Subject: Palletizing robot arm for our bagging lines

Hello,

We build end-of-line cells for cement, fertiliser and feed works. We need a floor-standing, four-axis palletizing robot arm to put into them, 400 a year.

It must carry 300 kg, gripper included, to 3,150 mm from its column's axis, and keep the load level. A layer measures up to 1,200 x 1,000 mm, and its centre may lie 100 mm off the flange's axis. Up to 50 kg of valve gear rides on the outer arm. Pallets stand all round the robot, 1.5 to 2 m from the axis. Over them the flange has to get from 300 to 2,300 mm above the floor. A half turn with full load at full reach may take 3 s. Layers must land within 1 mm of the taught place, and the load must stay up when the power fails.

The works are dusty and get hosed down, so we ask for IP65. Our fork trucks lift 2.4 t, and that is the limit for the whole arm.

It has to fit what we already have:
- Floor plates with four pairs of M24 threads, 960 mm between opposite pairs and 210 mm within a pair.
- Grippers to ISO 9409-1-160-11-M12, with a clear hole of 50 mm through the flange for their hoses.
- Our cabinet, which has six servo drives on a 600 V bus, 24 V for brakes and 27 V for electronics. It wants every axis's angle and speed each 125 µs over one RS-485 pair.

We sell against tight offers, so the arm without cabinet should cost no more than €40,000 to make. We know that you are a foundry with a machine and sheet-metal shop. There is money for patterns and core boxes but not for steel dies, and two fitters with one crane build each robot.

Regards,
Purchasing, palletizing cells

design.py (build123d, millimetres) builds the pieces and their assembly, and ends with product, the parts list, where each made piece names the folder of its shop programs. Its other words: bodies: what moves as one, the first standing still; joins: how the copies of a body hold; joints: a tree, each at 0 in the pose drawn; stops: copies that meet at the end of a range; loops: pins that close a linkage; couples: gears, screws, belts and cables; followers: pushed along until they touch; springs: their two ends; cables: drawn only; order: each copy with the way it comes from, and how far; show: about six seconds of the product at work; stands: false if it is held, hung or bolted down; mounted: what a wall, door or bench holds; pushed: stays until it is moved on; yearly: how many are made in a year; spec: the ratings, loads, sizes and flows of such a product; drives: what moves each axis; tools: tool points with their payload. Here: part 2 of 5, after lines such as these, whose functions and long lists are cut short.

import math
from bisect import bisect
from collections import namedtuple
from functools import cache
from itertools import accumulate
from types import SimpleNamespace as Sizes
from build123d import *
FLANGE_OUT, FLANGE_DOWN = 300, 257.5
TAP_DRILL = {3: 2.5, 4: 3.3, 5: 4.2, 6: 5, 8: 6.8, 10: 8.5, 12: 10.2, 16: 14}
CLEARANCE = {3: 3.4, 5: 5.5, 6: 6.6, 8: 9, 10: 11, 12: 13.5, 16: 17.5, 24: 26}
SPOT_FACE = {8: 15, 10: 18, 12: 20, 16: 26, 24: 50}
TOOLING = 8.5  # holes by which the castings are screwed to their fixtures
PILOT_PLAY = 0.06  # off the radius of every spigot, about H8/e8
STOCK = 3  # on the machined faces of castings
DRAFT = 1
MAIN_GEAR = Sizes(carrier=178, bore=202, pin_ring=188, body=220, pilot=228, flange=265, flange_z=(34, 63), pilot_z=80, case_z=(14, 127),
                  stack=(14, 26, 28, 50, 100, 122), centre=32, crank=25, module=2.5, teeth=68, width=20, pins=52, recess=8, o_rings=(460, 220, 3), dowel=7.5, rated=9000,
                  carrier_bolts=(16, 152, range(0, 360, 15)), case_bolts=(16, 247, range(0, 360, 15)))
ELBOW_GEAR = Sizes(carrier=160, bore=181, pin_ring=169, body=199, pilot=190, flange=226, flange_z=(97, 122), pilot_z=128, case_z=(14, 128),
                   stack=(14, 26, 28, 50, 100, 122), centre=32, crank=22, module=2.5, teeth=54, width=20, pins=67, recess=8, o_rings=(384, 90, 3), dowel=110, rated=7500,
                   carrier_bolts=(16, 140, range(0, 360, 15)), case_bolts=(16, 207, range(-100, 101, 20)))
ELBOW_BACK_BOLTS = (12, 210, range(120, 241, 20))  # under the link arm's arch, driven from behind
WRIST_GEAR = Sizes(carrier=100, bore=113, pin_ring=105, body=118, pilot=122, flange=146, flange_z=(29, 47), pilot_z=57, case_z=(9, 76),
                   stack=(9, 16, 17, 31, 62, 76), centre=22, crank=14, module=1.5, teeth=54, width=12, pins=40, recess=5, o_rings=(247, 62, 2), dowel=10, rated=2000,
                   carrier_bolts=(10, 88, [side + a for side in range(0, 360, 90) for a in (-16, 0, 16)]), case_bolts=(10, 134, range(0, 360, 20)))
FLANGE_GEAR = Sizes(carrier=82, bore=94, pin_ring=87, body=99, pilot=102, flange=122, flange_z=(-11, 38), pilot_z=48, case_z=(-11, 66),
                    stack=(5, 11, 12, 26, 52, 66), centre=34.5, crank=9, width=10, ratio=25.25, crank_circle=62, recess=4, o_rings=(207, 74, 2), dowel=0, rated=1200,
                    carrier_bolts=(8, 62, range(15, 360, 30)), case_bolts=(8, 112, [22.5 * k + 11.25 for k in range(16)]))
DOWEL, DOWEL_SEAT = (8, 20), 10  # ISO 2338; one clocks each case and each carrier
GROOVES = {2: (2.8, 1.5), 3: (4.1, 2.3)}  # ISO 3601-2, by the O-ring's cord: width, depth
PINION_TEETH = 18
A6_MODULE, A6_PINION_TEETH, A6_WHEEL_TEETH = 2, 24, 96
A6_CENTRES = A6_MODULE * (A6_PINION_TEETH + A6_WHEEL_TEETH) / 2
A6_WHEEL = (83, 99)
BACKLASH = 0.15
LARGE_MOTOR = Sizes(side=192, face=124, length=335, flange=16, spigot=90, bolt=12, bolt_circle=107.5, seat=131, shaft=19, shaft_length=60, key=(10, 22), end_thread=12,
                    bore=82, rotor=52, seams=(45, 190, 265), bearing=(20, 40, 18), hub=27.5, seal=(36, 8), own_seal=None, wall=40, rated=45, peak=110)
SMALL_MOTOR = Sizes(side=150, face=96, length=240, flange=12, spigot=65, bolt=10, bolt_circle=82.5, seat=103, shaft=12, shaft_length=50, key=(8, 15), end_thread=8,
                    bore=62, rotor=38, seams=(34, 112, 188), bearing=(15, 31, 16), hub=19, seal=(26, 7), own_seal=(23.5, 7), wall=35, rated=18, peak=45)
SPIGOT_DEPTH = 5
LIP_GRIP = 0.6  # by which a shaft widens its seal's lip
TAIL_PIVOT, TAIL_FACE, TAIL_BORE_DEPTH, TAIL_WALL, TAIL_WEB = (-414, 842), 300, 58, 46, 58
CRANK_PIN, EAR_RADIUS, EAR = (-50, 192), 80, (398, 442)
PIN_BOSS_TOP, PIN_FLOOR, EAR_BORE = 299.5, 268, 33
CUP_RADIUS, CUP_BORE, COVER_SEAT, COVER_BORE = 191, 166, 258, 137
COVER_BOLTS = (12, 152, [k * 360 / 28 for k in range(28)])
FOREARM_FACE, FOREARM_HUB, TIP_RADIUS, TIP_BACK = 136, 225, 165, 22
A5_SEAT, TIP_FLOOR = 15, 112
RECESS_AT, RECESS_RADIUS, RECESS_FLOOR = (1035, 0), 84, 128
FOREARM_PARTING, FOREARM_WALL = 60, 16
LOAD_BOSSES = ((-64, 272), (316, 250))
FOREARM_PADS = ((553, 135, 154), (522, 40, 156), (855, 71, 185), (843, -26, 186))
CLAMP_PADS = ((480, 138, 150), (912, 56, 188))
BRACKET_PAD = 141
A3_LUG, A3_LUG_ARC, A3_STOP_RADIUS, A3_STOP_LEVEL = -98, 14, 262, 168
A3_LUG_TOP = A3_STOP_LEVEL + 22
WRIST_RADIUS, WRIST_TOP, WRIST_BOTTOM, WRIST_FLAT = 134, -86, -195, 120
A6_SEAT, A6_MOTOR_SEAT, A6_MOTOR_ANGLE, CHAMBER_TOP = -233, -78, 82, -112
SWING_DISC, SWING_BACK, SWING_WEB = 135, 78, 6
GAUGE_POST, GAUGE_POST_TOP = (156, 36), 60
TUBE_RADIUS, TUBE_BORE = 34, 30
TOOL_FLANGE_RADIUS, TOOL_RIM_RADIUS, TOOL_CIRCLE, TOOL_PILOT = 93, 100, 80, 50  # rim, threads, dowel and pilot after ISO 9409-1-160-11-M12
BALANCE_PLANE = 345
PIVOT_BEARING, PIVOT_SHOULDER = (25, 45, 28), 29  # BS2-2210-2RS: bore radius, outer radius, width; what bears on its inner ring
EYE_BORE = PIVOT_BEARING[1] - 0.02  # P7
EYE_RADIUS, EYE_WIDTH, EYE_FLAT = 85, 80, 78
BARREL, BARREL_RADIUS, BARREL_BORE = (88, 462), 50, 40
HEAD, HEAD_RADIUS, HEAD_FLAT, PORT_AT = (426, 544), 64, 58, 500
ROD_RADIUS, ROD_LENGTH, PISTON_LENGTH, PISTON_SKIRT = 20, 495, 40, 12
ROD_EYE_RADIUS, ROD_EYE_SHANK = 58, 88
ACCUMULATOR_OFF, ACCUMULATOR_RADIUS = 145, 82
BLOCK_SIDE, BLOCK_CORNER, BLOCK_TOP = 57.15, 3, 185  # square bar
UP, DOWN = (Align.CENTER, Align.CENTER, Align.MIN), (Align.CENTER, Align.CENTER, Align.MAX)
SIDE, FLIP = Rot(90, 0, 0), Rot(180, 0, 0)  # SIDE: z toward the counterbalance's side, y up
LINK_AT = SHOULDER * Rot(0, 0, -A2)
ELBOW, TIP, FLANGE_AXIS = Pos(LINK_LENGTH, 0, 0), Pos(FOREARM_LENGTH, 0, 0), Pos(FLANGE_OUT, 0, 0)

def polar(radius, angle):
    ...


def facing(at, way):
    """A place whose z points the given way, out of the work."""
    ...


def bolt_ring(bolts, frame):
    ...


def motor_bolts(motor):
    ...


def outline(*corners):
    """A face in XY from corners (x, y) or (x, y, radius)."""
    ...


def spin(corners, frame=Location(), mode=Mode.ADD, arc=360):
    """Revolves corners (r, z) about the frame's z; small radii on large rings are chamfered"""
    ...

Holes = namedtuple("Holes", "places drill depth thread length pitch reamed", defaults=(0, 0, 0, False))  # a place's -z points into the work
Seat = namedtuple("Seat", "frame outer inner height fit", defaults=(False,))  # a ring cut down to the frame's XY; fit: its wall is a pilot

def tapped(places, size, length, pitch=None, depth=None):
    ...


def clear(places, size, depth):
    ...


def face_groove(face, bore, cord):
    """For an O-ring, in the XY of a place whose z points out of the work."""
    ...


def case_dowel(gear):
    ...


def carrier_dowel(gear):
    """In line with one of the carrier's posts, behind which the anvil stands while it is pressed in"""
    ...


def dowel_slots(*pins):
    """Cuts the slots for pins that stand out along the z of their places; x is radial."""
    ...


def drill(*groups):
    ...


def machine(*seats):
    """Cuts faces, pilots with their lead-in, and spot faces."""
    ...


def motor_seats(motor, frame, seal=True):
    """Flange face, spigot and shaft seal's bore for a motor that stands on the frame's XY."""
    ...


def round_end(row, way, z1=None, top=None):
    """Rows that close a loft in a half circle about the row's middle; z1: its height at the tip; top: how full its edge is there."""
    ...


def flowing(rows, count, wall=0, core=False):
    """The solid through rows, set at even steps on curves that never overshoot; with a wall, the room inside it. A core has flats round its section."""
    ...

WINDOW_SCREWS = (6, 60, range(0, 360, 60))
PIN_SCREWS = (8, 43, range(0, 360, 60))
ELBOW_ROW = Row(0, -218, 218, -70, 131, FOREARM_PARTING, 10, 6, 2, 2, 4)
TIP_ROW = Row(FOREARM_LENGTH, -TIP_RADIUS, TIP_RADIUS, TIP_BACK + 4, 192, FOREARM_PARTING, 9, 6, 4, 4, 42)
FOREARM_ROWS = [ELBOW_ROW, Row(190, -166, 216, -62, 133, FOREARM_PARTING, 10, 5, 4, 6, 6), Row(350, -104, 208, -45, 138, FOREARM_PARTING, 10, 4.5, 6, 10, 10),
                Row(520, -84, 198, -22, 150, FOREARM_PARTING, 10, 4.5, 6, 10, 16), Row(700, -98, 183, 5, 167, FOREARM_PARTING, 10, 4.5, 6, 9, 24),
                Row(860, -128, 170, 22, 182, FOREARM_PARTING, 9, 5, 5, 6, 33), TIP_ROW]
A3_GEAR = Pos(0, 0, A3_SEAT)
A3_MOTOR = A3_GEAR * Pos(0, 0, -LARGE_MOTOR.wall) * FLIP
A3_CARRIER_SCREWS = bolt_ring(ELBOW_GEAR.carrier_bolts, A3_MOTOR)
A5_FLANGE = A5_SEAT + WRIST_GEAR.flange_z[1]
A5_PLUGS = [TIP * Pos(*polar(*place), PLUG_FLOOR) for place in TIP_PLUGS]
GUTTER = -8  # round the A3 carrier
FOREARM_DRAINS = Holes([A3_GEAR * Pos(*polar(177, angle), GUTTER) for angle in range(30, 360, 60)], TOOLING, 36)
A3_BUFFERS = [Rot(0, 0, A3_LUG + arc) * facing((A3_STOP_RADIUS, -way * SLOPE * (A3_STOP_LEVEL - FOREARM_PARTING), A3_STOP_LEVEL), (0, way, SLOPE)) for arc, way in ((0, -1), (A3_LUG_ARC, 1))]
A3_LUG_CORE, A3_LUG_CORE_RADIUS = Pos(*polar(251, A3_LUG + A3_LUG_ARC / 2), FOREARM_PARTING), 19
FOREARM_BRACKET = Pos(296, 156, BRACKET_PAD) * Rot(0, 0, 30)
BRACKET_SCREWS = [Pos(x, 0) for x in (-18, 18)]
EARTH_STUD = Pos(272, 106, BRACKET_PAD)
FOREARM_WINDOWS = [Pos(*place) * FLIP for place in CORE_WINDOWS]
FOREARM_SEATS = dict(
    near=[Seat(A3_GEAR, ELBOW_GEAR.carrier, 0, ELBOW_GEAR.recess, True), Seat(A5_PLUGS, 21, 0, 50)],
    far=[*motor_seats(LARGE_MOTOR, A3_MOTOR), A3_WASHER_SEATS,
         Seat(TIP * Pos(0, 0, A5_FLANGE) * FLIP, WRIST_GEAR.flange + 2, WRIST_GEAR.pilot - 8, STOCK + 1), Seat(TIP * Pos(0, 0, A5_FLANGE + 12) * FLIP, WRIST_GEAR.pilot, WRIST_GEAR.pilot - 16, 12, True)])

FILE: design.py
FOREARM_DOWELS = (A3_GEAR * carrier_dowel(ELBOW_GEAR), TIP * Pos(0, 0, A5_SEAT) * case_dowel(WRIST_GEAR))
FOREARM_HOLES = [clear(A3_CARRIER_SCREWS, 16, 44), tapped(bolt_ring(motor_bolts(LARGE_MOTOR), A3_MOTOR), 12, 24), tapped(bolt_ring(WRIST_GEAR.case_bolts, TIP * Pos(0, 0, A5_FLANGE) * FLIP), 10, 24),
                 tapped(A5_PLUGS, 18, 14, 1.5, 34), tapped([facing((x, y, FOREARM_PARTING), (0, 1, 0)) for x, y in LOAD_BOSSES], 16, 26), tapped([Pos(*pad) for pad in FOREARM_PADS + CLAMP_PADS], 8, 14),
                 tapped([FOREARM_BRACKET * place for place in BRACKET_SCREWS] + [EARTH_STUD, Pos(329, 112, BRACKET_PAD), Pos(298, 24, BRACKET_PAD)], 8, 16), tapped(A3_BUFFERS, 10, 20),
                 tapped([place for window in FOREARM_WINDOWS for place in bolt_ring(WINDOW_SCREWS, window)], 6, 12), FOREARM_DRAINS]


@cache
def forearm_skin():
    with BuildPart() as skin:
        add(flowing([*round_end(ELBOW_ROW, -1), *FOREARM_ROWS, *round_end(TIP_ROW, 1, top=TIP_ROW.top)], count=40))
        spin([(0, 10), (FOREARM_HUB - 14, 10), (FOREARM_HUB + 1, FOREARM_PARTING), (FOREARM_HUB - 1, FOREARM_FACE, 3), (0, FOREARM_FACE)])
        spin([(0, TIP_BACK), (TIP_RADIUS - 6, TIP_BACK, 3), (TIP_RADIUS - 5, FOREARM_PARTING - 1), (0, FOREARM_PARTING - 1)], TIP)
        for x, top in LOAD_BOSSES:
            spin([(0, -84), (41, -84), (34, 0, 4), (0, 0)], facing((x, top, FOREARM_PARTING), (0, 1, 0)))
        for x, y, top in FOREARM_PADS + CLAMP_PADS:
            with BuildSketch(Plane.XY.offset(top - 30)):
                with Locations((x, y)):
                    RectangleRounded(44, 44, 13)
            extrude(amount=30, taper=7)
        extrude(Pos(0, 0, BRACKET_PAD - 36) * outline((244, 190, 14), (346, 190, 14), (352, 100, 20), (300, -14, 20), (248, 60, 30)), 36, taper=4)
        extrude(Rot(0, 0, A3_LUG) * Pos(0, 0, FOREARM_PARTING) * outline((205, 0), (288, 0, 5), (*polar(288, A3_LUG_ARC), 5), polar(205, A3_LUG_ARC)), A3_LUG_TOP - FOREARM_PARTING, taper=DRAFT)
        foot = outline(polar(205, -20), polar(280, 1), polar(280, A3_LUG_ARC - 1), polar(205, A3_LUG_ARC + 20))
        extrude(Rot(0, 0, A3_LUG) * Pos(0, 0, FOREARM_PARTING) * foot, FOREARM_FACE - FOREARM_PARTING, taper=DRAFT)
        spin([(0, FOREARM_FACE), (237, FOREARM_FACE), (239, 200), (0, 200)], mode=Mode.SUBTRACT)
        for window in FOREARM_WINDOWS:
            spin([(0, -42), (78, -42), (73, 0, 3), (0, 0)], window)
        spin([(0, RECESS_FLOOR), (RECESS_RADIUS - 4, RECESS_FLOOR, 8), (RECESS_RADIUS + 1, 200), (0, 200)], Pos(*RECESS_AT), Mode.SUBTRACT)
    return skin.part


@cache
def forearm_rooms():
    """The hollow with its two windows, the A3 motor's well, and the pockets of the A3 and A5 gears"""
    pilot = WRIST_GEAR.pilot - STOCK
    with BuildPart() as dome:
        spin([(0, 90), (pilot, 90), (136, 102, 8), (132, 134, 14), (100, 154), (0, 160)], TIP)
        spin([(0, TIP_FLOOR), (RECESS_RADIUS + 8, TIP_FLOOR, 8), (RECESS_RADIUS + 13, 200), (0, 200)], Pos(*RECESS_AT), Mode.SUBTRACT)
        with Locations(*(plug * Pos(0, 0, -20) for plug in A5_PLUGS)):
            Cylinder(29, 80, align=UP, mode=Mode.SUBTRACT)
    with BuildPart() as rooms:
        add(flowing([ELBOW_ROW._replace(x=95, y0=-198, y1=217, z0=-67), *FOREARM_ROWS[1:-1], TIP_ROW._replace(x=985, y0=-156, z1=189)], count=16, wall=FOREARM_WALL))
        spin([(0, -100), (204, -100), (198, 18), (FOREARM_HUB - 2, 22), (FOREARM_HUB - 2, 200), (0, 200)], mode=Mode.SUBTRACT)
        spin([(0, 0), (165, 0), (165, 76), (150, 90), (150, 200), (0, 200)], TIP, Mode.SUBTRACT)
        with Locations(*(window * Pos(0, 0, 30) for window in FOREARM_WINDOWS)):
            Cylinder(46, 92, align=DOWN)
        spin([(0, -STOCK - 60), (31, -STOCK - 60), (31, STOCK), (ELBOW_GEAR.carrier - STOCK - 1, STOCK), (ELBOW_GEAR.carrier - STOCK, ELBOW_GEAR.recess), (168, ELBOW_GEAR.recess),
              (170, GUTTER), (203, GUTTER, 6), (207, 130), (0, 130)], A3_GEAR)
        spin([(0, STOCK), (128, STOCK), (130, 2), (186, 2, 3), (191, 110), (0, 110)], A3_MOTOR)
        spin([(0, 0), (WRIST_GEAR.flange + 5, 0), (WRIST_GEAR.flange + 3, A5_FLANGE - STOCK), (pilot, A5_FLANGE - STOCK), (pilot - 1, 100), (0, 100)], TIP)
        add(dome.part)
        spin([(0, 0), (A3_LUG_CORE_RADIUS, 0), (A3_LUG_CORE_RADIUS - 2, 58, 8), (0, 58)], A3_LUG_CORE)
        for x, top in LOAD_BOSSES:
            spin([(0, -100), (22, -100), (19, -38, 6), (0, -38)], facing((x, top, FOREARM_PARTING), (0, 1, 0)))
    return rooms.part


def make_forearm():
    with BuildPart() as forearm:
        add(forearm_skin())
        add(forearm_rooms(), mode=Mode.SUBTRACT)
        machine(*FOREARM_SEATS["near"], *FOREARM_SEATS["far"])
        dowel_slots(*FOREARM_DOWELS)
        drill(*FOREARM_HOLES)
    return forearm.part


# ================================================================ swing frame
A5_GEAR = SIDE * Pos(0, 0, A5_SEAT)
A5_MOTOR = A5_GEAR * Pos(0, 0, -SMALL_MOTOR.wall) * FLIP
A5_CARRIER_SCREWS = bolt_ring(WRIST_GEAR.carrier_bolts, A5_MOTOR)
A6_GEAR = FLANGE_AXIS * Pos(0, 0, A6_SEAT)
A6_MOTOR = FLANGE_AXIS * Pos(*polar(A6_CENTRES, A6_MOTOR_ANGLE), A6_MOTOR_SEAT)
A6_MOTOR_SCREWS = bolt_ring(motor_bolts(SMALL_MOTOR), A6_MOTOR)
A6_OPEN_HOLES = tapped(A6_MOTOR_SCREWS[:2], 10, 21, depth=48)  # they break out under the pad
A6_MOTOR_O_RING = (138, 2)  # the motor closes the oil chamber
A6_MOTOR_GROOVE = face_groove(A6_MOTOR, *A6_MOTOR_O_RING)
WRIST_BRACKET = Pos(226, -WRIST_FLAT, -138) * SIDE
WRIST_BRACKET_SCREWS = [Pos(0, y) for y in (-20, 20)]
A6_PLUGS = [Pos(292, -WRIST_FLAT, -152) * SIDE, FLANGE_AXIS * Pos(*polar(74, -40), WRIST_TOP)]
A5_CARTRIDGE = facing((158, 2, 42), (0, -1, 0))
A6_CARTRIDGE = FLANGE_AXIS * Pos(*polar(116, -2), WRIST_TOP)
WRIST_EARTH = Pos(266, -100, WRIST_TOP)
TUBE_SEAL = (42.5, 8)
A6_CASE_SCREWS = bolt_ring(FLANGE_GEAR.case_bolts, FLANGE_AXIS * Pos(0, 0, WRIST_BOTTOM) * FLIP)
A6_DEEP_HOLES = tapped([A6_CASE_SCREWS[k] for k in (1, 3, 6)], 8, 20, depth=57)
A6_VENTS = Holes([place * Pos(0, 0, WRIST_BOTTOM - WRIST_TOP) * FLIP for place in A6_DEEP_HOLES.places], TAP_DRILL[8], 57)  # they meet them from above
SWING_TOOLING = Holes([Pos(x, -A5_SEAT - WRIST_GEAR.recess, z) * SIDE for x, z in ((150, -50), (140, -130), (80, -118))], TOOLING, 28)
SWING_HORN_TOOLING = Holes([Pos(-38, 16, -168) * SIDE], TOOLING, 36)
SWING_BLOCK_TOOLING = Holes([Pos(209, -110, z) * turn for z, turn in ((WRIST_TOP - 2, Location()), (WRIST_BOTTOM + 8, FLIP))], TAP_DRILL[8], 51)
SWING_SEATS = dict(
    under=[Seat(FLANGE_AXIS * Pos(0, 0, WRIST_BOTTOM) * FLIP, WRIST_RADIUS + 2, FLANGE_GEAR.pilot - 8, STOCK + 1), Seat(FLANGE_AXIS * Pos(0, 0, WRIST_BOTTOM + 12) * FLIP, FLANGE_GEAR.pilot, FLANGE_GEAR.pilot - 16, 12, True)],
    top=[*motor_seats(SMALL_MOTOR, A6_MOTOR, seal=False), Seat(FLANGE_AXIS * Pos(0, 0, WRIST_TOP - TUBE_SEAL[1] - 2), TUBE_SEAL[0], 0, TUBE_SEAL[1] + 12)],
    near=[Seat(A5_GEAR, WRIST_GEAR.carrier, 0, WRIST_GEAR.recess, True)],
    far=motor_seats(SMALL_MOTOR, A5_MOTOR))
SWING_DOWELS = (A5_GEAR * carrier_dowel(WRIST_GEAR), A6_GEAR * case_dowel(FLANGE_GEAR))
SWING_HOLES = [clear(A5_CARRIER_SCREWS, 10, 38), tapped(bolt_ring(motor_bolts(SMALL_MOTOR), A5_MOTOR), 10, 21), tapped(A6_MOTOR_SCREWS[2:], 10, 21), A6_OPEN_HOLES,
               tapped([place for place in A6_CASE_SCREWS if place not in A6_DEEP_HOLES.places], 8, 20), A6_DEEP_HOLES, A6_VENTS, SWING_TOOLING, SWING_HORN_TOOLING, SWING_BLOCK_TOOLING,
               tapped(A6_PLUGS, 18, 12, 1.5, 32), tapped([A5_CARTRIDGE, A6_CARTRIDGE], 16, 14, 1),
               tapped([WRIST_BRACKET * place for place in WRIST_BRACKET_SCREWS] + [WRIST_EARTH], 8, 16), tapped([Pos(266, -WRIST_FLAT, z) * SIDE for z in (-116, -166)], 6, 10)]


@cache
def swing_frame_skin():
    with BuildPart() as skin:
        # the cheek from A5 to the housing, with its stop horn and the gauge's post
        with BuildSketch(Plane.XZ.offset(A5_SEAT + WRIST_GEAR.recess)):
            with BuildLine():
                ThreePointArc(polar(SWING_DISC, 48), polar(SWING_DISC, 150), polar(SWING_DISC, 252))
                Polyline(polar(SWING_DISC, 252), (165, WRIST_BOTTOM + 4), (250, WRIST_BOTTOM + 4), (250, WRIST_TOP - 4), polar(SWING_DISC, 48))
            make_face()
        cheek = extrude(amount=-SWING_BACK - A5_SEAT - WRIST_GEAR.recess, mode=Mode.PRIVATE)
        add(cheek.solid().fillet(10, cheek.faces().sort_by(Axis.Y)[-1].edges()))
        with BuildSketch(Plane.XZ.offset(-SWING_WEB)):  # a pocket in its back
            add(outline((-10, -118), (172, -172, 8), (188, -58, 20), (94, 62)))
            Circle(124, mode=Mode.SUBTRACT)
        extrude(amount=-SWING_BACK, mode=Mode.SUBTRACT)
        spin([(0, -4), (107, -4, 10), (109, 80), (0, 80)], A6_MOTOR, Mode.SUBTRACT)  # room for the A6 motor, with a fillet at the foot of the cheek's flange
        extrude(Pos(0, 50, 0) * SIDE * outline((-56, -116), (-52, -190, 8), (50, -158), (50, -146), (-20, -126)), 34)
        spin([(0, 0), (22, 0), (22, GAUGE_POST_TOP, 6), (0, GAUGE_POST_TOP)], Pos(*GAUGE_POST))
        spin([(0, WRIST_BOTTOM - STOCK), (WRIST_RADIUS + 1, WRIST_BOTTOM - STOCK), (WRIST_RADIUS - 1, WRIST_TOP, 5), (0, WRIST_TOP)], FLANGE_AXIS)
        extrude(Pos(0, 0, WRIST_BOTTOM + 8) * outline((204, -WRIST_FLAT - 4, 6), (300, -WRIST_FLAT - 4), (300, -10), (172, -10), (188, -72, 40)), WRIST_TOP - 2 - WRIST_BOTTOM - 8)
        with Locations((FLANGE_OUT, -WRIST_FLAT, WRIST_BOTTOM + 14)):  # the flat for bracket and plug
            Box(260, 40, 140, align=(Align.CENTER, Align.MAX, Align.MIN), mode=Mode.SUBTRACT)
        pads = []
        for height, side, corner in ((STOCK, 156, 24), (-14, 158, 25), (-70, 104, 44), (-102, 90, 42)):
            with BuildSketch(Plane(A6_MOTOR).offset(height), mode=Mode.PRIVATE) as pad:
                RectangleRounded(side, side, corner)
            pads.append(pad.sketch)
        loft(pads, ruled=True)
        spin([(0, -26), (18, -26), (15, 0, 2), (0, 0)], A5_CARTRIDGE)
    return skin.part


@cache
def swing_frame_rooms():
    """The A6 gear chamber, and the seats of the A5 gear and its motor."""
    pilot = FLANGE_GEAR.pilot - STOCK
    with BuildPart() as rooms:
        spin([(0, WRIST_BOTTOM - 30), (pilot, WRIST_BOTTOM - 30), (pilot, WRIST_BOTTOM + 8), (pilot + 5, WRIST_BOTTOM + 14), (pilot + 5, CHAMBER_TOP, 6), (TUBE_RADIUS + 3, CHAMBER_TOP), (TUBE_RADIUS + 3, WRIST_TOP + 25), (0, WRIST_TOP + 25)], FLANGE_AXIS)
        spin([(0, -84), (32, -84, 6), (44, -30, 10), (44, 25), (0, 25)], A6_MOTOR)
        spin([(0, -50), (22, -50), (22, STOCK), (WRIST_GEAR.carrier - STOCK - 1, STOCK), (WRIST_GEAR.carrier - STOCK, 25), (0, 25)], A5_GEAR)
        spin([(0, STOCK), (106, STOCK, 3), (112, 80), (0, 80)], A5_MOTOR)
    return rooms.part


def make_swing_frame():
    with BuildPart() as frame:
        add(swing_frame_skin())
        add(swing_frame_rooms(), mode=Mode.SUBTRACT)
        machine(*(seat for seats in SWING_SEATS.values() for seat in seats), A6_MOTOR_GROOVE)
        dowel_slots(*SWING_DOWELS)
        drill(*SWING_HOLES)
    return frame.part


# ================================================================ gears
def teeth(module, count, phase=0):
    """An involute wheel, 20 degrees; at phase 0 a tooth stands on +x."""
    pitch, edges = module * count / 2, []
    base, root, tip = pitch * math.cos(math.radians(20)), pitch - 1.25 * module, pitch + module
    involute = lambda r: math.degrees(math.tan(a := math.acos(min(base / r, 1))) - a)
    half = lambda r: 90 / count - math.degrees(BACKLASH / 4 / pitch) + involute(pitch) - involute(r)
    foot = max(base, root + 0.45 * module)
    levels = [foot + (tip - foot) * k / 4 for k in range(5)]
    fillet_at = lambda at, side, up, out: polar(root + up * module, at + side * (half(foot) + math.degrees(out * module / root)))
    for k in range(count):
        at, after = 360 * (k + phase) / count, 360 * (k + 1 + phase) / count
        rise, fall = ([polar(r, at + side * half(r)) for r in levels] for side in (-1, 1))
        flanks = [Edge.make_spline([Vector(p) for p in side]) if count < 30 else Edge.make_three_point_arc(*side[::2]) for side in (rise, fall)]
        fillets = [Edge.make_three_point_arc(side[0], fillet_at(at, way, 0.15, 0.13), fillet_at(at, way, 0, 0.38)) for side, way in ((rise, -1), (fall, 1))]
        edges += [*flanks, *fillets, Edge.make_line(rise[-1], fall[-1]), Edge.make_line(fillet_at(at, 1, 0, 0.38), fillet_at(after, -1, 0, 0.38))]
    face = Face(Wire(edges))
    return face if face.normal_at().Z > 0 else -face


def crank_circle(gear):
    return getattr(gear, "crank_circle", None) or gear.module * (PINION_TEETH + gear.teeth) / 2


def crank_places(gear):
    return [Rot(0, 0, angle) * Pos(crank_circle(gear), 0) for angle in (0, 120, 240)]


def carrier_holes(gear):
    return tapped(bolt_ring(gear.carrier_bolts, FLIP), gear.carrier_bolts[0], 1.75 * gear.carrier_bolts[0])


def case_holes(gear):
    places = bolt_ring(gear.case_bolts, Pos(0, 0, gear.flange_z[1]))
    thickness = gear.flange_z[1] - gear.flange_z[0]
    return tapped(places, gear.case_bolts[0], thickness, depth=thickness + 0.5) if gear is ELBOW_GEAR else clear(places, gear.case_bolts[0], thickness)


ELBOW_BACK_SCREWS = bolt_ring(ELBOW_BACK_BOLTS, Pos(0, 0, ELBOW_GEAR.flange_z[0] + 13) * FLIP)


def o_ring_groove(gear, k):
    """In the face of the case (0) or of the carrier (1)."""
    return face_groove((Pos(0, 0, gear.flange_z[1]), FLIP)[k], gear.o_rings[k], gear.o_rings[2])


def make_gear_case(gear):
    """The ring of pins, whose teeth aren't drawn."""
    (front, back), (under, over), (*_, first, last, _) = gear.case_z, gear.flange_z, gear.stack
    pilot = gear.pilot - PILOT_PLAY
    nose = [(gear.body, front), (gear.body, under)] if front < under else []
    tail = [(gear.body, gear.pilot_z), (gear.body, back)] if back > gear.pilot_z else []
    end = gear.stack[5]
    lip = [(gear.bore - 5.5, back), (gear.bore - 5.5, end), (gear.bore, end)] if back > end else [(gear.bore, back)]
    with BuildPart() as case:
        spin([(gear.bore, front), *nose, (gear.flange - 1, under), (gear.flange, under + 1), (gear.flange, over - 1), (gear.flange - 1, over), (pilot, over), (pilot, gear.pilot_z - 1),
              (pilot - 1, gear.pilot_z), *tail, *lip, (gear.bore, last), (gear.pin_ring, last), (gear.pin_ring, first), (gear.bore, first)])
        machine(o_ring_groove(gear, 0))
        drill(case_holes(gear), Holes([case_dowel(gear)], DOWEL[0], DOWEL_SEAT))
        if gear is ELBOW_GEAR:
            machine(Seat(ELBOW_BACK_SCREWS, SPOT_FACE[12] / 2, 0, 14))
            drill(clear(ELBOW_BACK_SCREWS, 12, 13))
    return case.part


def make_gear_carrier(gear):
    """Output flange and hold flange, tied by three posts through the discs."""
    *_, bearing, first, last, end = gear.stack
    radius = gear.carrier - PILOT_PLAY
    with BuildPart() as carrier:
        spin([(gear.centre, 0), (radius - 1, 0), (radius, 1), (radius, first), (gear.centre, first)])
        spin([(gear.centre, last), (radius, last), (radius, end), (gear.centre, end)])
        with Locations((0, 0, first)):
            with PolarLocations(crank_circle(gear), 3, 60):
                Cylinder(1.5 * gear.crank, last - first, align=UP)
        with Locations(*(Pos(0, 0, first - gear.crank) * place for place in crank_places(gear))):
            Cylinder(gear.crank, end, align=UP, mode=Mode.SUBTRACT)
        if gear is FLANGE_GEAR:  # the neck on which the centre gear runs
            spin([(gear.centre, end), (41, end), (41, end + 1.9), (38, end + 1.9), (38, A6_WHEEL[1] + 0.1), (42, A6_WHEEL[1] + 0.1), (42, A6_WHEEL[1] + 4), (gear.centre, A6_WHEEL[1] + 4)])
        machine(o_ring_groove(gear, 1))
        drill(carrier_holes(gear), Holes([carrier_dowel(gear)], DOWEL[0], DOWEL_SEAT))
    return carrier.part


DISC_GAP = 0.5

def make_gear_disc(gear):
    """A cycloid disc; its lobes and its throw aren't drawn."""
    with BuildPart() as disc:
        with BuildSketch():
            Circle(gear.pin_ring - 0.5)
            Circle(gear.centre + 2, mode=Mode.SUBTRACT)
            with PolarLocations(crank_circle(gear), 3):
                Circle(1.25 * gear.crank + 0.1, mode=Mode.SUBTRACT)
            with PolarLocations(crank_circle(gear), 3, 60):
                Circle(1.5 * gear.crank + 2, mode=Mode.SUBTRACT)
        extrude(amount=(gear.stack[4] - gear.stack[3]) / 2 - DISC_GAP)
    return disc.part


def make_gear_crank(gear):
    """A crankshaft with its spur gear."""
    *_, first, last, end = gear.stack
    journal, cam, foot = gear.crank - 0.04, 1.25 * gear.crank, first - gear.crank + 0.5
    with BuildPart() as crank:
        spin([(0, foot), (journal, foot), (journal, first + 0.1), (cam, first + 0.1), (cam, last - 0.1), (journal, last - 0.1), (journal, end + 2), (0, end + 2)])
        extrude(Pos(0, 0, end + 2) * (Face(Wire.make_circle(gear.crank_circle - 44.5)) if gear is FLANGE_GEAR else teeth(gear.module, gear.teeth, 0.5)), gear.width)
    return crank.part


def make_bearing_ring(bore, outer, width, inside):
    """A roller bearing's inner ring with its rollers, or its outer ring."""
    middle, roller = (bore + outer) / 2, 0.32 * min(outer - bore, width)
    lip, track, seat = (middle - 0.5, roller, bore) if inside else (middle + 0.5, roller + 0.08, outer)
    reach = track - (lip - middle)
    with BuildPart() as ring:
        spin([(seat, 0, 1), (lip, 0), (lip, width / 2 - reach), (middle + track, width / 2), (lip, width / 2 + reach), (lip, width), (seat, width, 1)])
    return ring.part


def make_main_bearing(gear, inside):
    return make_bearing_ring(gear.carrier - PILOT_PLAY, gear.bore, gear.stack[3] - gear.stack[2], inside)


def make_lip_seal(shaft, outer, width, grip=LIP_GRIP):
    with BuildPart() as seal:
        spin([(outer, 0), (outer, width), (outer - 2, width), (outer - 2, 2), (shaft + 3, 2), (shaft + 2.5, width - 1), (shaft - grip, width - 1), (shaft - grip, width - 2.5), (shaft + 1, 0)])
    return seal.part


def make_output_seal(gear):
    width = gear.stack[1] - gear.stack[0]
    return make_lip_seal(gear.carrier, gear.bore, width, 0.14 * width)


def make_centre_gear():
    """The hollow gear unit's input: a wheel for the motor's pinion over a smaller one, drawn without teeth, for the cranks."""
    with BuildPart() as wheel:
        extrude(Rot(0, 0, A6_MOTOR_ANGLE) * Pos(0, 0, A6_WHEEL[0]) * teeth(A6_MODULE, A6_WHEEL_TEETH, 0.5), A6_WHEEL[1] - A6_WHEEL[0])
        with Locations((0, 0, FLANGE_GEAR.stack[5] + 2)):
            Cylinder(44, A6_WHEEL[0] - FLANGE_GEAR.stack[5] - 2, align=UP)
        Cylinder(38.04, 300, mode=Mode.SUBTRACT)
    return wheel.part


# ---------------------------------------------------------------- input pinions; z from the motor's flange
PINION_FOOT = 5
MAIN_WASHER, A5_WASHER = (12.7, 18, 1.5), (8.7, 13, 1)  # bonded seals, which keep the oil out of the pinions' bores: bore, outside, thickness
MAIN_PINION = Sizes(motor=LARGE_MOTOR, module=MAIN_GEAR.module, teeth=PINION_TEETH, hub_end=82, neck=19, face=(162, 186), screw_seat=92, screw_length=50, counterbore=19)
A5_PINION = Sizes(motor=SMALL_MOTOR, module=WRIST_GEAR.module, teeth=PINION_TEETH, hub_end=68, neck=11.5, face=(111, 127), screw_seat=76, screw_length=35, counterbore=14)
A6_PINION = Sizes(motor=SMALL_MOTOR, module=A6_MODULE, teeth=A6_PINION_TEETH, hub_end=54, neck=SMALL_MOTOR.hub, face=(54, 74), screw_seat=65, screw_length=25, counterbore=14)


def pinion_outside(pinion):
    hub, tip, (first, last) = pinion.motor.hub, pinion.module * (pinion.teeth / 2 + 1), pinion.face
    neck = [(hub, pinion.hub_end - 4), (pinion.neck, pinion.hub_end + 4), (pinion.neck, first)] if pinion.neck < hub else [(hub, first)]
    return [(hub - 1, PINION_FOOT), (hub, PINION_FOOT + 2), *neck, (tip, first), (tip, last - 1), (tip - 1, last)]


def pinion_inside(pinion):
    bore, floor, hole = pinion.motor.shaft, pinion.motor.shaft_length + 8, CLEARANCE[pinion.motor.end_thread] / 2
    return [(bore + 0.5, PINION_FOOT), (bore, PINION_FOOT + 0.5), (bore, floor), (hole, floor), (hole, pinion.screw_seat), (pinion.counterbore / 2, pinion.screw_seat), (pinion.counterbore / 2, pinion.face[1])]


def make_pinion(pinion):
    (width, reach), (first, last) = pinion.motor.key, pinion.face
    with BuildPart() as part:
        spin(pinion_outside(pinion) + pinion_inside(pinion)[::-1])
        gaps = Face(Wire.make_circle(pinion.module * (pinion.teeth / 2 + 2))) - teeth(pinion.module, pinion.teeth)
        extrude(Pos(0, 0, first) * gaps, last - first, dir=(0, 0, 1), mode=Mode.SUBTRACT)
        extrude(Pos(0, 0, PINION_FOOT) * outline((0, -width / 2), (reach + 0.3, -width / 2), (reach + 0.3, width / 2), (0, width / 2)), keyway_length(pinion), mode=Mode.SUBTRACT)
    return part.part


def keyway_length(pinion):
    return pinion.motor.shaft_length - 8 - PINION_FOOT


# ================================================================ servo motors: the shaft points along +z, the plugs lie on +x
def motor_stations(motor):
    """Depths behind the flange: front bearing's end, winding from and to, rear bearing from and to, brake's end, resolver's end."""
    front = motor.flange + motor.bearing[2]
    rear = 0.62 * motor.length
    return front, front + 8, rear - 14, rear, rear + motor.bearing[2], 0.85 * motor.length, motor.length - 14


def motor_sockets(motor):
    """The bosses on which the power socket and the resolver socket swivel; x points to the flange."""
    return [Plane((motor.side / 2 + 2, y, -z * motor.length), x_dir=(0, 0, 1), z_dir=(1, 0, 0)).location for y, z in ((-20, 0.5), (22, 0.84))]


def own_seal_seat(motor):
    """In the spigot of a motor whose shaft may run in oil."""
    return Pos(0, 0, SPIGOT_DEPTH - 1 - motor.own_seal[1])


def make_motor_housing(motor):
    half, (bore, seat, _) = motor.side / 2, motor.bearing
    front, _, _, rear, rear_end, _, end = motor_stations(motor)
    bolts = bolt_ring(motor_bolts(motor), Location())

    def flanks(inset):
        with BuildSketch(mode=Mode.PRIVATE) as sketch:
            Rectangle(motor.side - 2 * inset, motor.side - 2 * inset)
            chamfer(sketch.vertices(), (motor.side - motor.face) / 2)
            with Locations(*bolts):
                Circle(motor.bolt + 4 + inset, mode=Mode.SUBTRACT)
            with PolarLocations(motor.bolt_circle + 15, 4, 45):
                Rectangle(30, 2 * (motor.bolt + 4 + inset), mode=Mode.SUBTRACT)
        return sketch.sketch.face()

    with BuildPart() as housing:
        with BuildSketch():
            RectangleRounded(motor.side, motor.side, 0.13 * motor.side)
        extrude(amount=-motor.flange)
        Cylinder(motor.spigot - PILOT_PLAY, SPIGOT_DEPTH - 1, align=UP)
        extrude(flanks(1.5), motor.length - 8, dir=(0, 0, -1))
        for near, far in zip((0, *motor.seams), (*motor.seams, motor.length - 16)):
            extrude(Pos(0, 0, -near - 1.5) * flanks(0), far - near - 1.5, dir=(0, 0, -1))
        extrude(Pos(0, 0, 9 - motor.length) * flanks(5), 9, dir=(0, 0, -1))
        spin([(0, 0), (20, 0), (20, -26, 3), (0, -26)], Pos(0, 0, -motor.length))
        for socket, radius in zip(motor_sockets(motor), PLUG_RADII):
            with Locations(socket):
                Box(2 * radius + 4, 2 * radius + 4, 6, align=DOWN)
                Cylinder(radius - 4, 8, align=DOWN, mode=Mode.SUBTRACT)
        spin([(0, 6), (motor.shaft + 4.5, 6), (motor.shaft + 4.5, -motor.flange), (seat, -motor.flange), (seat, -front), (motor.bore, -front), (motor.bore, -rear), (seat, -rear), (seat, -rear_end),
              (motor.bore, -rear_end), (motor.bore, -end), (0, -end)], mode=Mode.SUBTRACT)
        if motor.own_seal:
            machine(Seat(own_seal_seat(motor), motor.own_seal[0], 0, motor.own_seal[1]))
        drill(clear(bolts, motor.bolt, motor.flange))
    return housing.part


def make_motor_stator(motor):
    _, first, last, *_ = motor_stations(motor)
    inner, head = motor.rotor + 1, 0.06 * motor.length
    with BuildPart() as stator:
        spin([(inner + 3, -first, 5), (motor.bore - 4, -first, 5), (motor.bore - 4, -first - head), (motor.bore, -first - head), (motor.bore, -last + head), (motor.bore - 4, -last + head),
              (motor.bore - 4, -last, 5), (inner + 3, -last, 5), (inner + 3, -last + head), (inner, -last + head), (inner, -first - head), (inner + 3, -first - head)])
    return stator.part


def rotor_hole(motor):
    return tapped([Pos(0, 0, motor.shaft_length)], motor.end_thread, 2.5 * motor.end_thread)


def make_motor_rotor(motor):
    """Shaft with its key, magnets, the brake's armature and the resolver's rotor."""
    front, first, last, rear, rear_end, brake, end = motor_stations(motor)
    shaft, journal, head, (width, reach) = motor.shaft - 0.01, motor.bearing[0] - 0.03, 0.06 * motor.length, motor.key
    with BuildPart() as rotor:
        spin([(0, motor.shaft_length), (shaft - 1, motor.shaft_length), (shaft, motor.shaft_length - 1), (shaft, PINION_FOOT), (motor.shaft + 3.5, PINION_FOOT), (motor.shaft + 3.5, 0.1 - motor.flange),
              (journal, 0.1 - motor.flange), (journal, -front - 0.1), (journal + 5, -front - 0.1), (journal + 5, -first - head), (motor.rotor, -first - head), (motor.rotor, -last + head), (journal + 5, -last + head),
              (journal + 5, 0.1 - rear), (journal, 0.1 - rear), (journal, -rear_end - 4), (motor.rotor + 8, -rear_end - 4), (motor.rotor + 8, -rear_end - 12), (journal, -rear_end - 12),
              (journal, -brake - 4), (journal + 4, -brake - 4), (journal + 4, 4 - end), (0, 4 - end)])
        extrude(Pos(0, 0, PINION_FOOT + 4) * outline((0, 0.01 - width / 2), (reach, 0.01 - width / 2), (reach, width / 2 - 0.01), (0, width / 2 - 0.01)), motor.shaft_length - 20)
        drill(rotor_hole(motor))
    return rotor.part


def make_ring(inner, outer, near, far):
    with BuildPart() as ring:
        spin([(inner, near), (outer, near), (outer, far), (inner, far)])
    return ring.part


def make_bonded_seal(bore, outside, thickness):
    return make_ring(bore / 2, outside / 2, 0, thickness)


def make_motor_bearing(motor):
    return make_ring(*motor.bearing[:2], 0, -motor.bearing[2])


def make_motor_brake(motor):
    *_, rear_end, brake, _ = motor_stations(motor)
    return make_ring(motor.bearing[0] + 2, motor.bore, -rear_end - 12.3, -brake)


def make_motor_resolver(motor):
    *_, brake, end = motor_stations(motor)
    return make_ring(motor.bearing[0] + 4.5, motor.bearing[0] + 22, -brake - 4, -end)


PLUG_RADII, PLUG_LENGTH = (15, 11), 56


def socket_mouth(radius):
    return facing((radius + 12, 0, radius + 3), (1, 0, 0))


def make_socket(radius):
    """An angled socket that swivels on the motor."""
    with BuildPart() as angle:
        spin([(0, -8), (radius - 4, -8), (radius - 4, 0), (radius + 1, 0), (radius + 1, 2 * radius + 5, 6), (0, 2 * radius + 5)])
        with Locations(socket_mouth(radius)):
            Cylinder(radius, radius + 12, align=DOWN)
            Cylinder(radius - 3, 10, align=DOWN, mode=Mode.SUBTRACT)
    return angle.part


def make_plug(radius):
    """A keyed round plug with its coupling nut."""
    with BuildPart() as plug:
        spin([(0, -9), (radius - 3, -9), (radius - 3, 0), (radius + 1, 0), (radius + 1, 18), (radius - 1, 20), (radius - 1, 44), (radius - 4, PLUG_LENGTH), (0, PLUG_LENGTH)])
    return plug.part


# ================================================================ turned pieces: outside and inside as (r, z), z rising
Turned = namedtuple("Turned", "outside inside threads", defaults=((),))  # threads: (male, diameter, pitch, from z, to z)


def make_turned(shape, *holes):
    inside = list(shape.inside) or [(0, shape.outside[0][1]), (0, shape.outside[-1][1])]
    with BuildPart() as part:
        spin(list(shape.outside) + inside[::-1])
        drill(*holes)
    return part.part


def grooved(radius, bottom, start, width):
    return [(radius, start), (bottom, start), (bottom, start + width), (radius, start + width)]


COVER_THICKNESS, COVER_STEP, COVER_SPIGOT, COVER_O_RING = 13, 3, 11, (280, 3)
ELBOW_COVER = Turned([(94, -24), (100, -COVER_SPIGOT), (COVER_BORE - 3, -COVER_SPIGOT), (COVER_BORE - 2, 1 - COVER_SPIGOT), (COVER_BORE - 2, 0), (CUP_BORE - 2, 0), (CUP_BORE - 2, COVER_THICKNESS - 1), (CUP_BORE - 3, COVER_THICKNESS)],
                     [(0, -24), (0, -13), (36, -13), (38, -11), (86, -11), (92, COVER_STEP), (126, COVER_STEP), (134, COVER_THICKNESS)])
A3_PLUGS = [Pos(0, y, COVER_STEP) for y in (112, -112)]  # to fill and to drain, with the link arm level
ELBOW_COVER_HOLES = [clear(bolt_ring(COVER_BOLTS, Pos(0, 0, COVER_THICKNESS)), 12, COVER_THICKNESS), tapped(A3_PLUGS, 18, COVER_STEP + COVER_SPIGOT + 3, 1.5)]
COVER_GROOVE = face_groove(FLIP, *COVER_O_RING)


def make_elbow_cover():
    with BuildPart() as cover:
        add(make_turned(ELBOW_COVER, *ELBOW_COVER_HOLES))
        machine(COVER_GROOVE)
    return cover.part


TOOL_FACE, TUBE_FOOT = -FLANGE_DOWN - A6_SEAT, (42, 5)
TOOL_RIM_TOP = FLANGE_GEAR.case_z[0] - 2  # the rim turns under the gear unit's case
TOOL_FLANGE = Turned([(TOOL_RIM_RADIUS - 1, TOOL_FACE), (TOOL_RIM_RADIUS, TOOL_FACE + 1), (TOOL_RIM_RADIUS, TOOL_RIM_TOP), (TOOL_FLANGE_RADIUS, TOOL_RIM_TOP), (TOOL_FLANGE_RADIUS, FLANGE_GEAR.recess)],
                     [(TOOL_PILOT + 1, TOOL_FACE), (TOOL_PILOT, TOOL_FACE + 1), (TOOL_PILOT, TOOL_FACE + 8), (TUBE_BORE, TOOL_FACE + 8), (TUBE_BORE, -TUBE_FOOT[1]), (TUBE_FOOT[0], -TUBE_FOOT[1]),
                      (TUBE_FOOT[0], 0), (FLANGE_GEAR.carrier, 0), (FLANGE_GEAR.carrier, FLANGE_GEAR.recess - 0.5), (FLANGE_GEAR.carrier + 0.5, FLANGE_GEAR.recess)])
TOOL_SCREWS = bolt_ring(FLANGE_GEAR.carrier_bolts, Pos(0, 0, TOOL_FACE + 9) * FLIP)
TOOL_SEATS = Seat(TOOL_SCREWS, SPOT_FACE[8] / 2, 0, 9)
TOOL_HOLES = [clear(TOOL_SCREWS, 8, -TOOL_FACE - 9), tapped(bolt_ring((12, TOOL_CIRCLE, range(30, 360, 30)), Pos(0, 0, TOOL_FACE) * FLIP), 12, 15)]
TOOL_HOLES += [Holes([Pos(TOOL_CIRCLE, 0, TOOL_FACE) * FLIP], 12, 14, reamed=True)]
TOOL_DOWEL = carrier_dowel(FLANGE_GEAR)


def make_tool_flange():
    with BuildPart() as flange:
        add(make_turned(TOOL_FLANGE, *TOOL_HOLES))
        machine(TOOL_SEATS)
        dowel_slots(TOOL_DOWEL)
    return flange.part


TUBE_TOP = WRIST_TOP + 4 - A6_SEAT
THROUGH_TUBE = Turned([(TUBE_FOOT[0] - 0.6, -TUBE_FOOT[1]), (TUBE_FOOT[0] - 0.05, 0.6 - TUBE_FOOT[1]), (TUBE_FOOT[0] - 0.05, 0), (TUBE_RADIUS, 0), (TUBE_RADIUS, TUBE_TOP - 3), (TUBE_RADIUS - 1, TUBE_TOP)],
                      [(TUBE_BORE, -TUBE_FOOT[1]), (TUBE_BORE, TUBE_TOP - 1), (TUBE_BORE + 1, TUBE_TOP)])


def make_through_tube():
    return make_turned(THROUGH_TUBE)


# ---------------------------------------------------------------- counterbalance
ROD_PIN = (LINK_AT * Pos(*CRANK_PIN, BALANCE_PLANE)).position
BALANCE_SPAN = math.hypot(ROD_PIN.X - TAIL_PIVOT[0], ROD_PIN.Z - TAIL_PIVOT[1])
BALANCE_AT = Pos(TAIL_PIVOT[0], -BALANCE_PLANE, TAIL_PIVOT[1]) * SIDE * Rot(0, 0, math.degrees(math.atan2(ROD_PIN.Z - TAIL_PIVOT[1], ROD_PIN.X - TAIL_PIVOT[0])))
ALONG = Rot(0, 90, 0)  # a turned piece's z along the cylinder
ROD_START = BALANCE_SPAN - ROD_EYE_SHANK - ROD_LENGTH
STUD, STUD_LENGTH, BOTTOM_STUD = 13.5, 36, 31  # M27 x 2
PLUG_THREAD, PLUG_END = 42, BARREL[0] + 22  # M84 x 2
SPIGOT, SOCKET_END = 47, BARREL[1] - 14
CYLINDER_BOTTOM = Turned([(STUD - 1.5, EYE_FLAT - BOTTOM_STUD), (STUD, EYE_FLAT - BOTTOM_STUD + 1.5), (STUD, EYE_FLAT - 4.15), (STUD - 1.5, EYE_FLAT - 4.15), (STUD - 1.5, EYE_FLAT), (BARREL_RADIUS - 1, EYE_FLAT),
                          (BARREL_RADIUS, EYE_FLAT + 1), (BARREL_RADIUS, BARREL[0]), (PLUG_THREAD - 1.5, BARREL[0]), (PLUG_THREAD - 1.5, BARREL[0] + 4.15), (PLUG_THREAD, BARREL[0] + 4.15),
                          (PLUG_THREAD, PLUG_END - 1.5), (PLUG_THREAD - 1.5, PLUG_END)], [],
                         [(True, 2 * STUD, 2, EYE_FLAT - BOTTOM_STUD, EYE_FLAT - 4.15), (True, 2 * PLUG_THREAD, 2, PLUG_END, BARREL[0] + 4.15)])
CYLINDER_BARREL = Turned([(BARREL_RADIUS - 1, BARREL[0]), (BARREL_RADIUS, BARREL[0] + 1), *grooved(BARREL_RADIUS, BARREL_RADIUS - 1.5, HEAD[0] - 6, 6), (BARREL_RADIUS, SOCKET_END - 3),
                          (SPIGOT - 0.03, SOCKET_END), *grooved(SPIGOT - 0.03, SPIGOT - 2.4, SOCKET_END + 4, 4.15), (SPIGOT - 0.03, BARREL[1] - 2), (SPIGOT - 1, BARREL[1])],
                         [(PLUG_THREAD, BARREL[0]), *grooved(PLUG_THREAD, PLUG_THREAD + 0.5, PLUG_END - 2, 6)[:3], (BARREL_BORE, PLUG_END + 4), (BARREL_BORE, BARREL[1] - 3), (BARREL_BORE + 1, BARREL[1])],
                         [(False, 2 * PLUG_THREAD, 2, BARREL[0], PLUG_END - 2), (True, 2 * BARREL_RADIUS, 2, SOCKET_END - 3, HEAD[0])])
BREATHER = Sizes(thread=14, pitch=1.5, length=8, key=8)  # the room behind the piston breathes through it, flush with the barrel's underside
BARREL_VENT = tapped([facing((0, -BARREL_RADIUS, PLUG_END + 1 + BREATHER.thread / 2), (0, -1, 0))], BREATHER.thread, BREATHER.length + 1, BREATHER.pitch)
GALLERY, COLLAR = (35, PORT_AT + 12), (50, HEAD[1] + 16)
ROD_SEAL = (ROD_RADIUS + 4, HEAD[1] - 8, 6)
CYLINDER_HEAD = Turned([(HEAD_RADIUS - 5, HEAD[0]), (HEAD_RADIUS, HEAD[0] + 8), (HEAD_RADIUS, HEAD[1] - 1), (HEAD_RADIUS - 1, HEAD[1]), (COLLAR[0], HEAD[1]), (COLLAR[0], COLLAR[1] - 1), (COLLAR[0] - 1, COLLAR[1])],
                       [(BARREL_RADIUS, HEAD[0]), *grooved(BARREL_RADIUS, BARREL_RADIUS + 0.5, SOCKET_END - 6, 6)[:3], (SPIGOT + 1, SOCKET_END), (SPIGOT, SOCKET_END + 2), (SPIGOT, BARREL[1]), (GALLERY[0], BARREL[1]), GALLERY,
                        (ROD_RADIUS + 0.04, GALLERY[1]), *grooved(ROD_RADIUS + 0.04, *ROD_SEAL), (ROD_RADIUS + 0.04, COLLAR[1] - 1), (ROD_RADIUS + 1, COLLAR[1])],
                       [(False, 2 * BARREL_RADIUS, 2, HEAD[0], SOCKET_END - 6)])
BLOCK_SCREWS = [Pos(x, y) for x in (-18, 18) for y in (-19, 19)]
BLOCK_SEATS = [Pos(0, 0, PORT_AT) * Rot(0, 0, turn) * Plane((0, HEAD_FLAT, 0), x_dir=(0, 0, 1), z_dir=(0, 1, 0)).location for turn in (0, 180)]  # x along the cylinder, z outward
HEAD_FLAT_FROM = PORT_AT - 34
HEAD_HOLES = [tapped([seat * place for seat in BLOCK_SEATS for place in BLOCK_SCREWS], 8, 16), Holes(BLOCK_SEATS, 10, 24)]
PISTON_SEAL, SQUEEZE = (BARREL_BORE - 4, -17, 6), 0.5
PISTON_GROOVE = (ROD_RADIUS + GROOVES[2][1], 5, 3)  # for the O-ring that keeps the oil out of its thread
PISTON = Turned([(BARREL_BORE - 1, -PISTON_LENGTH), (BARREL_BORE - 0.04, 2 - PISTON_LENGTH), *grooved(BARREL_BORE - 0.04, *PISTON_SEAL), (BARREL_BORE - 0.04, PISTON_SKIRT - 2), (BARREL_BORE - 1, PISTON_SKIRT)],
                [(STUD, -PISTON_LENGTH), (STUD, 0), (ROD_RADIUS + 0.04, 0), *grooved(ROD_RADIUS + 0.04, *PISTON_GROOVE), (ROD_RADIUS + 0.04, PISTON_SKIRT - 1), (ROD_RADIUS + 1, PISTON_SKIRT)],
                [(False, 2 * STUD, 2, 0, -PISTON_LENGTH)])
PISTON_ROD = Turned([(STUD - 1.5, -STUD_LENGTH), (STUD, 1.5 - STUD_LENGTH), (STUD, -4.15), (STUD - 1.5, -4.15), (STUD - 1.5, 0), (ROD_RADIUS - 1, 0), (ROD_RADIUS, 3), (ROD_RADIUS, ROD_LENGTH - 3), (ROD_RADIUS - 1, ROD_LENGTH),
                     (STUD - 1.5, ROD_LENGTH), (STUD - 1.5, ROD_LENGTH + 4.15), (STUD, ROD_LENGTH + 4.15), (STUD, ROD_LENGTH + STUD_LENGTH - 1.5), (STUD - 1.5, ROD_LENGTH + STUD_LENGTH)], [],
                    [(True, 2 * STUD, 2, -STUD_LENGTH, -4.15), (True, 2 * STUD, 2, ROD_LENGTH + STUD_LENGTH, ROD_LENGTH + 4.15)])
HALF_BEARING, PIN_RADIUS, CAP_RADIUS = PIVOT_BEARING[2] / 2, PIVOT_BEARING[0] - 0.01, 55
CYLINDER_EYE = Turned([(EYE_RADIUS - 3, -EYE_WIDTH / 2), (EYE_RADIUS, 3 - EYE_WIDTH / 2), (EYE_RADIUS, EYE_WIDTH / 2 - 3), (EYE_RADIUS - 3, EYE_WIDTH / 2)],
                      [(PIVOT_BEARING[1] - 4, -EYE_WIDTH / 2), (PIVOT_BEARING[1] - 4, -HALF_BEARING), (EYE_BORE, -HALF_BEARING), (EYE_BORE, HALF_BEARING + 3), (EYE_BORE + 1, HALF_BEARING + 4),
                       (CAP_RADIUS + 1, HALF_BEARING + 4), (CAP_RADIUS + 1, EYE_WIDTH / 2)])
EYE_THREAD = tapped([facing((EYE_FLAT, 0, 0), (1, 0, 0))], 2 * STUD, EYE_FLAT - PIVOT_BEARING[1] + 7, 2)
ROD_EYE_WIDTH = 46
ROD_EYE_THREAD = tapped([facing((-ROD_EYE_SHANK, 0, 0), (-1, 0, 0))], 2 * STUD, ROD_EYE_SHANK - PIVOT_BEARING[1] + 7, 2)
REAR_PIN_END, FRONT_PIN_END = TAIL_FACE - TAIL_BORE_DEPTH + 1 - BALANCE_PLANE, PIN_FLOOR + 2 - BALANCE_PLANE
REAR_PIN = Turned([(PIN_RADIUS - 1, REAR_PIN_END), (PIN_RADIUS, REAR_PIN_END + 3), (PIN_RADIUS, HALF_BEARING), (PIVOT_SHOULDER, HALF_BEARING), (PIVOT_SHOULDER, HALF_BEARING + 6), (CAP_RADIUS, HALF_BEARING + 6),
                   (CAP_RADIUS, EYE_WIDTH / 2 - 2), (CAP_RADIUS - 2, EYE_WIDTH / 2)], [(CLEARANCE[16] / 2, REAR_PIN_END), (CLEARANCE[16] / 2, 33), (13, 33), (13, EYE_WIDTH / 2)])
PIN_HEAD = (EAR[1] - 8 - BALANCE_PLANE, EAR[1] + 4 - BALANCE_PLANE)
ROD_PIN_SHAPE = Turned([(PIN_RADIUS - 1, FRONT_PIN_END), (PIN_RADIUS, FRONT_PIN_END + 3), (PIN_RADIUS, HALF_BEARING + 0.1), (PIVOT_SHOULDER, HALF_BEARING + 0.1), (EAR_BORE - 0.01, HALF_BEARING + 8), (EAR_BORE - 0.01, PIN_HEAD[0]),
                        (CAP_RADIUS, PIN_HEAD[0]), (CAP_RADIUS, PIN_HEAD[1] - 1), (CAP_RADIUS - 1, PIN_HEAD[1])], [])
ROD_PIN_SCREWS = bolt_ring(PIN_SCREWS, Pos(0, 0, PIN_HEAD[1] - 5))
ROD_PIN_SEATS = Seat(ROD_PIN_SCREWS, SPOT_FACE[8] / 2, 0, 5)
ROD_PIN_HOLES = [clear(ROD_PIN_SCREWS, 8, 7), tapped([Pos(0, 0, PIN_HEAD[1])], 12, 20)]  # the thread takes the puller
SPACER_LENGTH = BALANCE_PLANE - HALF_BEARING - TAIL_FACE
PIVOT_SPACER = Turned([(30.5, 0), (31, 0.5), (31, SPACER_LENGTH - 2), (PIVOT_SHOULDER, SPACER_LENGTH)], [(PIVOT_BEARING[0] + 0.1, 0), (PIVOT_BEARING[0] + 0.1, SPACER_LENGTH)])

SHIM = 1.2  # chosen on assembly, so that the spacer has 0.3 of play over the cast boss
ROD_SPACER_LENGTH = BALANCE_PLANE - HALF_BEARING - PIN_BOSS_TOP - SHIM - 0.3  # its collar keeps the rod's eye on its bearing
ROD_COLLAR = ROD_SPACER_LENGTH + HALF_BEARING - ROD_EYE_WIDTH / 2 - 1
ROD_SPACER = Turned([(45.5, 0), (46, 0.5), (46, ROD_COLLAR - 0.5), (45.5, ROD_COLLAR), (31, ROD_COLLAR), (31, ROD_SPACER_LENGTH - 2), (PIVOT_SHOULDER, ROD_SPACER_LENGTH)],
                    [(PIVOT_BEARING[0] + 0.1, 0), (PIVOT_BEARING[0] + 0.1, ROD_SPACER_LENGTH)])


def make_cylinder_bottom():
    return make_turned(CYLINDER_BOTTOM)


def make_cylinder_barrel():
    return make_turned(CYLINDER_BARREL, BARREL_VENT)


def make_cylinder_head():
    with BuildPart() as head:
        add(make_turned(CYLINDER_HEAD, *HEAD_HOLES))
        with Locations(*(seat * Pos(HEAD_FLAT_FROM - PORT_AT, 0) for seat in BLOCK_SEATS)):
            Box(100, 80, 10, align=(Align.MIN, Align.CENTER, Align.MIN), mode=Mode.SUBTRACT)
    return head.part


def make_piston():
    return make_turned(PISTON)


def make_piston_rod():
    return make_turned(PISTON_ROD)


def make_cylinder_eye():
    with BuildPart() as eye:
        add(make_turned(CYLINDER_EYE, EYE_THREAD))
        with Locations((EYE_FLAT, 0, 0)):
            Box(20, 100, 100, align=(Align.MIN, Align.CENTER, Align.CENTER), mode=Mode.SUBTRACT)
    return eye.part


def rod_eye_outline():
    with BuildSketch(mode=Mode.PRIVATE) as sketch:
        Circle(ROD_EYE_RADIUS)
        Rectangle(ROD_EYE_SHANK, 50, align=(Align.MAX, Align.CENTER))
        fillet([v for v in sketch.vertices() if -ROD_EYE_RADIUS < v.X < 0], 16)
    return sketch.sketch.face()


def make_rod_eye():
    with BuildPart() as eye:
        extrude(rod_eye_outline(), ROD_EYE_WIDTH / 2, both=True)
        machine(Seat(Pos(0, 0, -HALF_BEARING), EYE_BORE, 0, ROD_EYE_WIDTH / 2 + HALF_BEARING, True))
        Cylinder(PIVOT_BEARING[1] - 4, ROD_EYE_WIDTH, mode=Mode.SUBTRACT)
        drill(ROD_EYE_THREAD)
    return eye.part


def make_rear_pin():
    return make_turned(REAR_PIN)


def make_rod_pin():
    with BuildPart() as pin:
        add(make_turned(ROD_PIN_SHAPE, *ROD_PIN_HOLES))
        machine(ROD_PIN_SEATS)
    return pin.part


def make_pivot_spacer():
    return make_turned(PIVOT_SPACER)


def make_rod_spacer():
    return make_turned(ROD_SPACER)


# The elbows stand on the head's flats: x along the cylinder, z outward. side: which way along y the small ports are drilled.
BLOCK_HEIGHT = BLOCK_TOP - HEAD_FLAT
ACCUMULATOR_PORT = facing((-BLOCK_SIDE / 2, 0, ACCUMULATOR_OFF - HEAD_FLAT), (-1, 0, 0))
FACE_SEAL = Seat(Pos(0, 0, GROOVES[2][1]) * FLIP, 9.7, 9.7 - GROOVES[2][0], GROOVES[2][1])  # for an O-ring 15 x 2
BLOCK_PORTS = {1: (52,), -1: (30, 62)}
SEALING_RING, PORT_STUD, ACCUMULATOR_STUD = 1.5, 12, 14  # ports after ISO 9974


def block_ports(side):
    return [facing((0, -side * BLOCK_SIDE / 2, height), (0, -side, 0)) for height in BLOCK_PORTS[side]]


def block_holes(side):
    return [clear([end * place for end in (FLIP, Pos(0, 0, BLOCK_HEIGHT)) for place in BLOCK_SCREWS], 8, BLOCK_HEIGHT / 2 + 1), Holes([FLIP], 10, ACCUMULATOR_OFF - HEAD_FLAT + 4),
            tapped([ACCUMULATOR_PORT], 22, 15, 1.5, 26), tapped(block_ports(side), 14, 13, 1.5, 27)]


def make_accumulator_elbow(side):
    with BuildPart() as block:
        with BuildSketch():
            RectangleRounded(BLOCK_SIDE, BLOCK_SIDE, BLOCK_CORNER)
        extrude(amount=BLOCK_HEIGHT)
        machine(FACE_SEAL)
        drill(*block_holes(side))
    return block.part


BEAD = (165, 180)


def make_accumulator():
    """The port's thread points along -z."""
    radius, end = ACCUMULATOR_RADIUS, 300
    with BuildPart() as vessel:
        spin([(5, -ACCUMULATOR_STUD), (11, -ACCUMULATOR_STUD), (11, 0), (22, 0), (22, 46), (radius, 52, 58), (radius, end, 66), (14, end), (14, end + 8, 3), (0, end + 8), (0, end - 7), (radius - 7, end - 7, 59), (radius - 7, BEAD[1]), (radius - 4, BEAD[1]), (radius - 4, BEAD[0]),
              (radius - 7, BEAD[0]), (radius - 7, 59, 51), (5, 53)])
    return vessel.part


def make_diaphragm():
    with BuildPart() as diaphragm:
        spin([(ACCUMULATOR_RADIUS - 4, BEAD[0]), (ACCUMULATOR_RADIUS - 4, BEAD[1]), (ACCUMULATOR_RADIUS - 12, BEAD[1]), (ACCUMULATOR_RADIUS - 14, 123, 40), (0, 123), (0, 120), (ACCUMULATOR_RADIUS - 11, 120, 42), (ACCUMULATOR_RADIUS - 9, BEAD[0])])
    return diaphragm.part


BELLOWS_LENGTH, FOLD_DEPTH = BALANCE_SPAN - ROD_EYE_SHANK - HEAD[1], 19
BELLOWS_VENT = 10  # under the first fold, with a sieve in it


def make_bellows():
    folds, start, end = 9, COLLAR[1] - HEAD[1], BELLOWS_LENGTH - 16
    crest = lambda k: 66 - 22 * (k / (2 * folds)) ** 2 - FOLD_DEPTH * (k % 2 == 0) if k else COLLAR[0] + 2
    wave = [(crest(k), start + 3 + (end - start - 6) * k / (2 * folds)) for k in range(2 * folds + 1)]
    with BuildPart() as bellows:
        spin([(0.975 * COLLAR[0], 0), (COLLAR[0] + 4, 0), (COLLAR[0] + 4, start), *wave, (ROD_RADIUS + 4, end), (ROD_RADIUS + 4, BELLOWS_LENGTH), (0.975 * ROD_RADIUS, BELLOWS_LENGTH), (0.975 * ROD_RADIUS, end - 1),
              *((r - 3.5, z) for r, z in wave[:0:-1]), (0.975 * COLLAR[0], start + 3)])
        with Locations(facing((0, 0, (wave[0][1] + wave[1][1]) / 2), (0, -1, 0))):
            Cylinder(BELLOWS_VENT / 2, crest(1), align=UP, mode=Mode.SUBTRACT)
    return bellows.part


def make_o_ring(bore, cord):
    with BuildPart() as ring:
        Torus((bore + cord) / 2, cord / 2)
    return ring.part
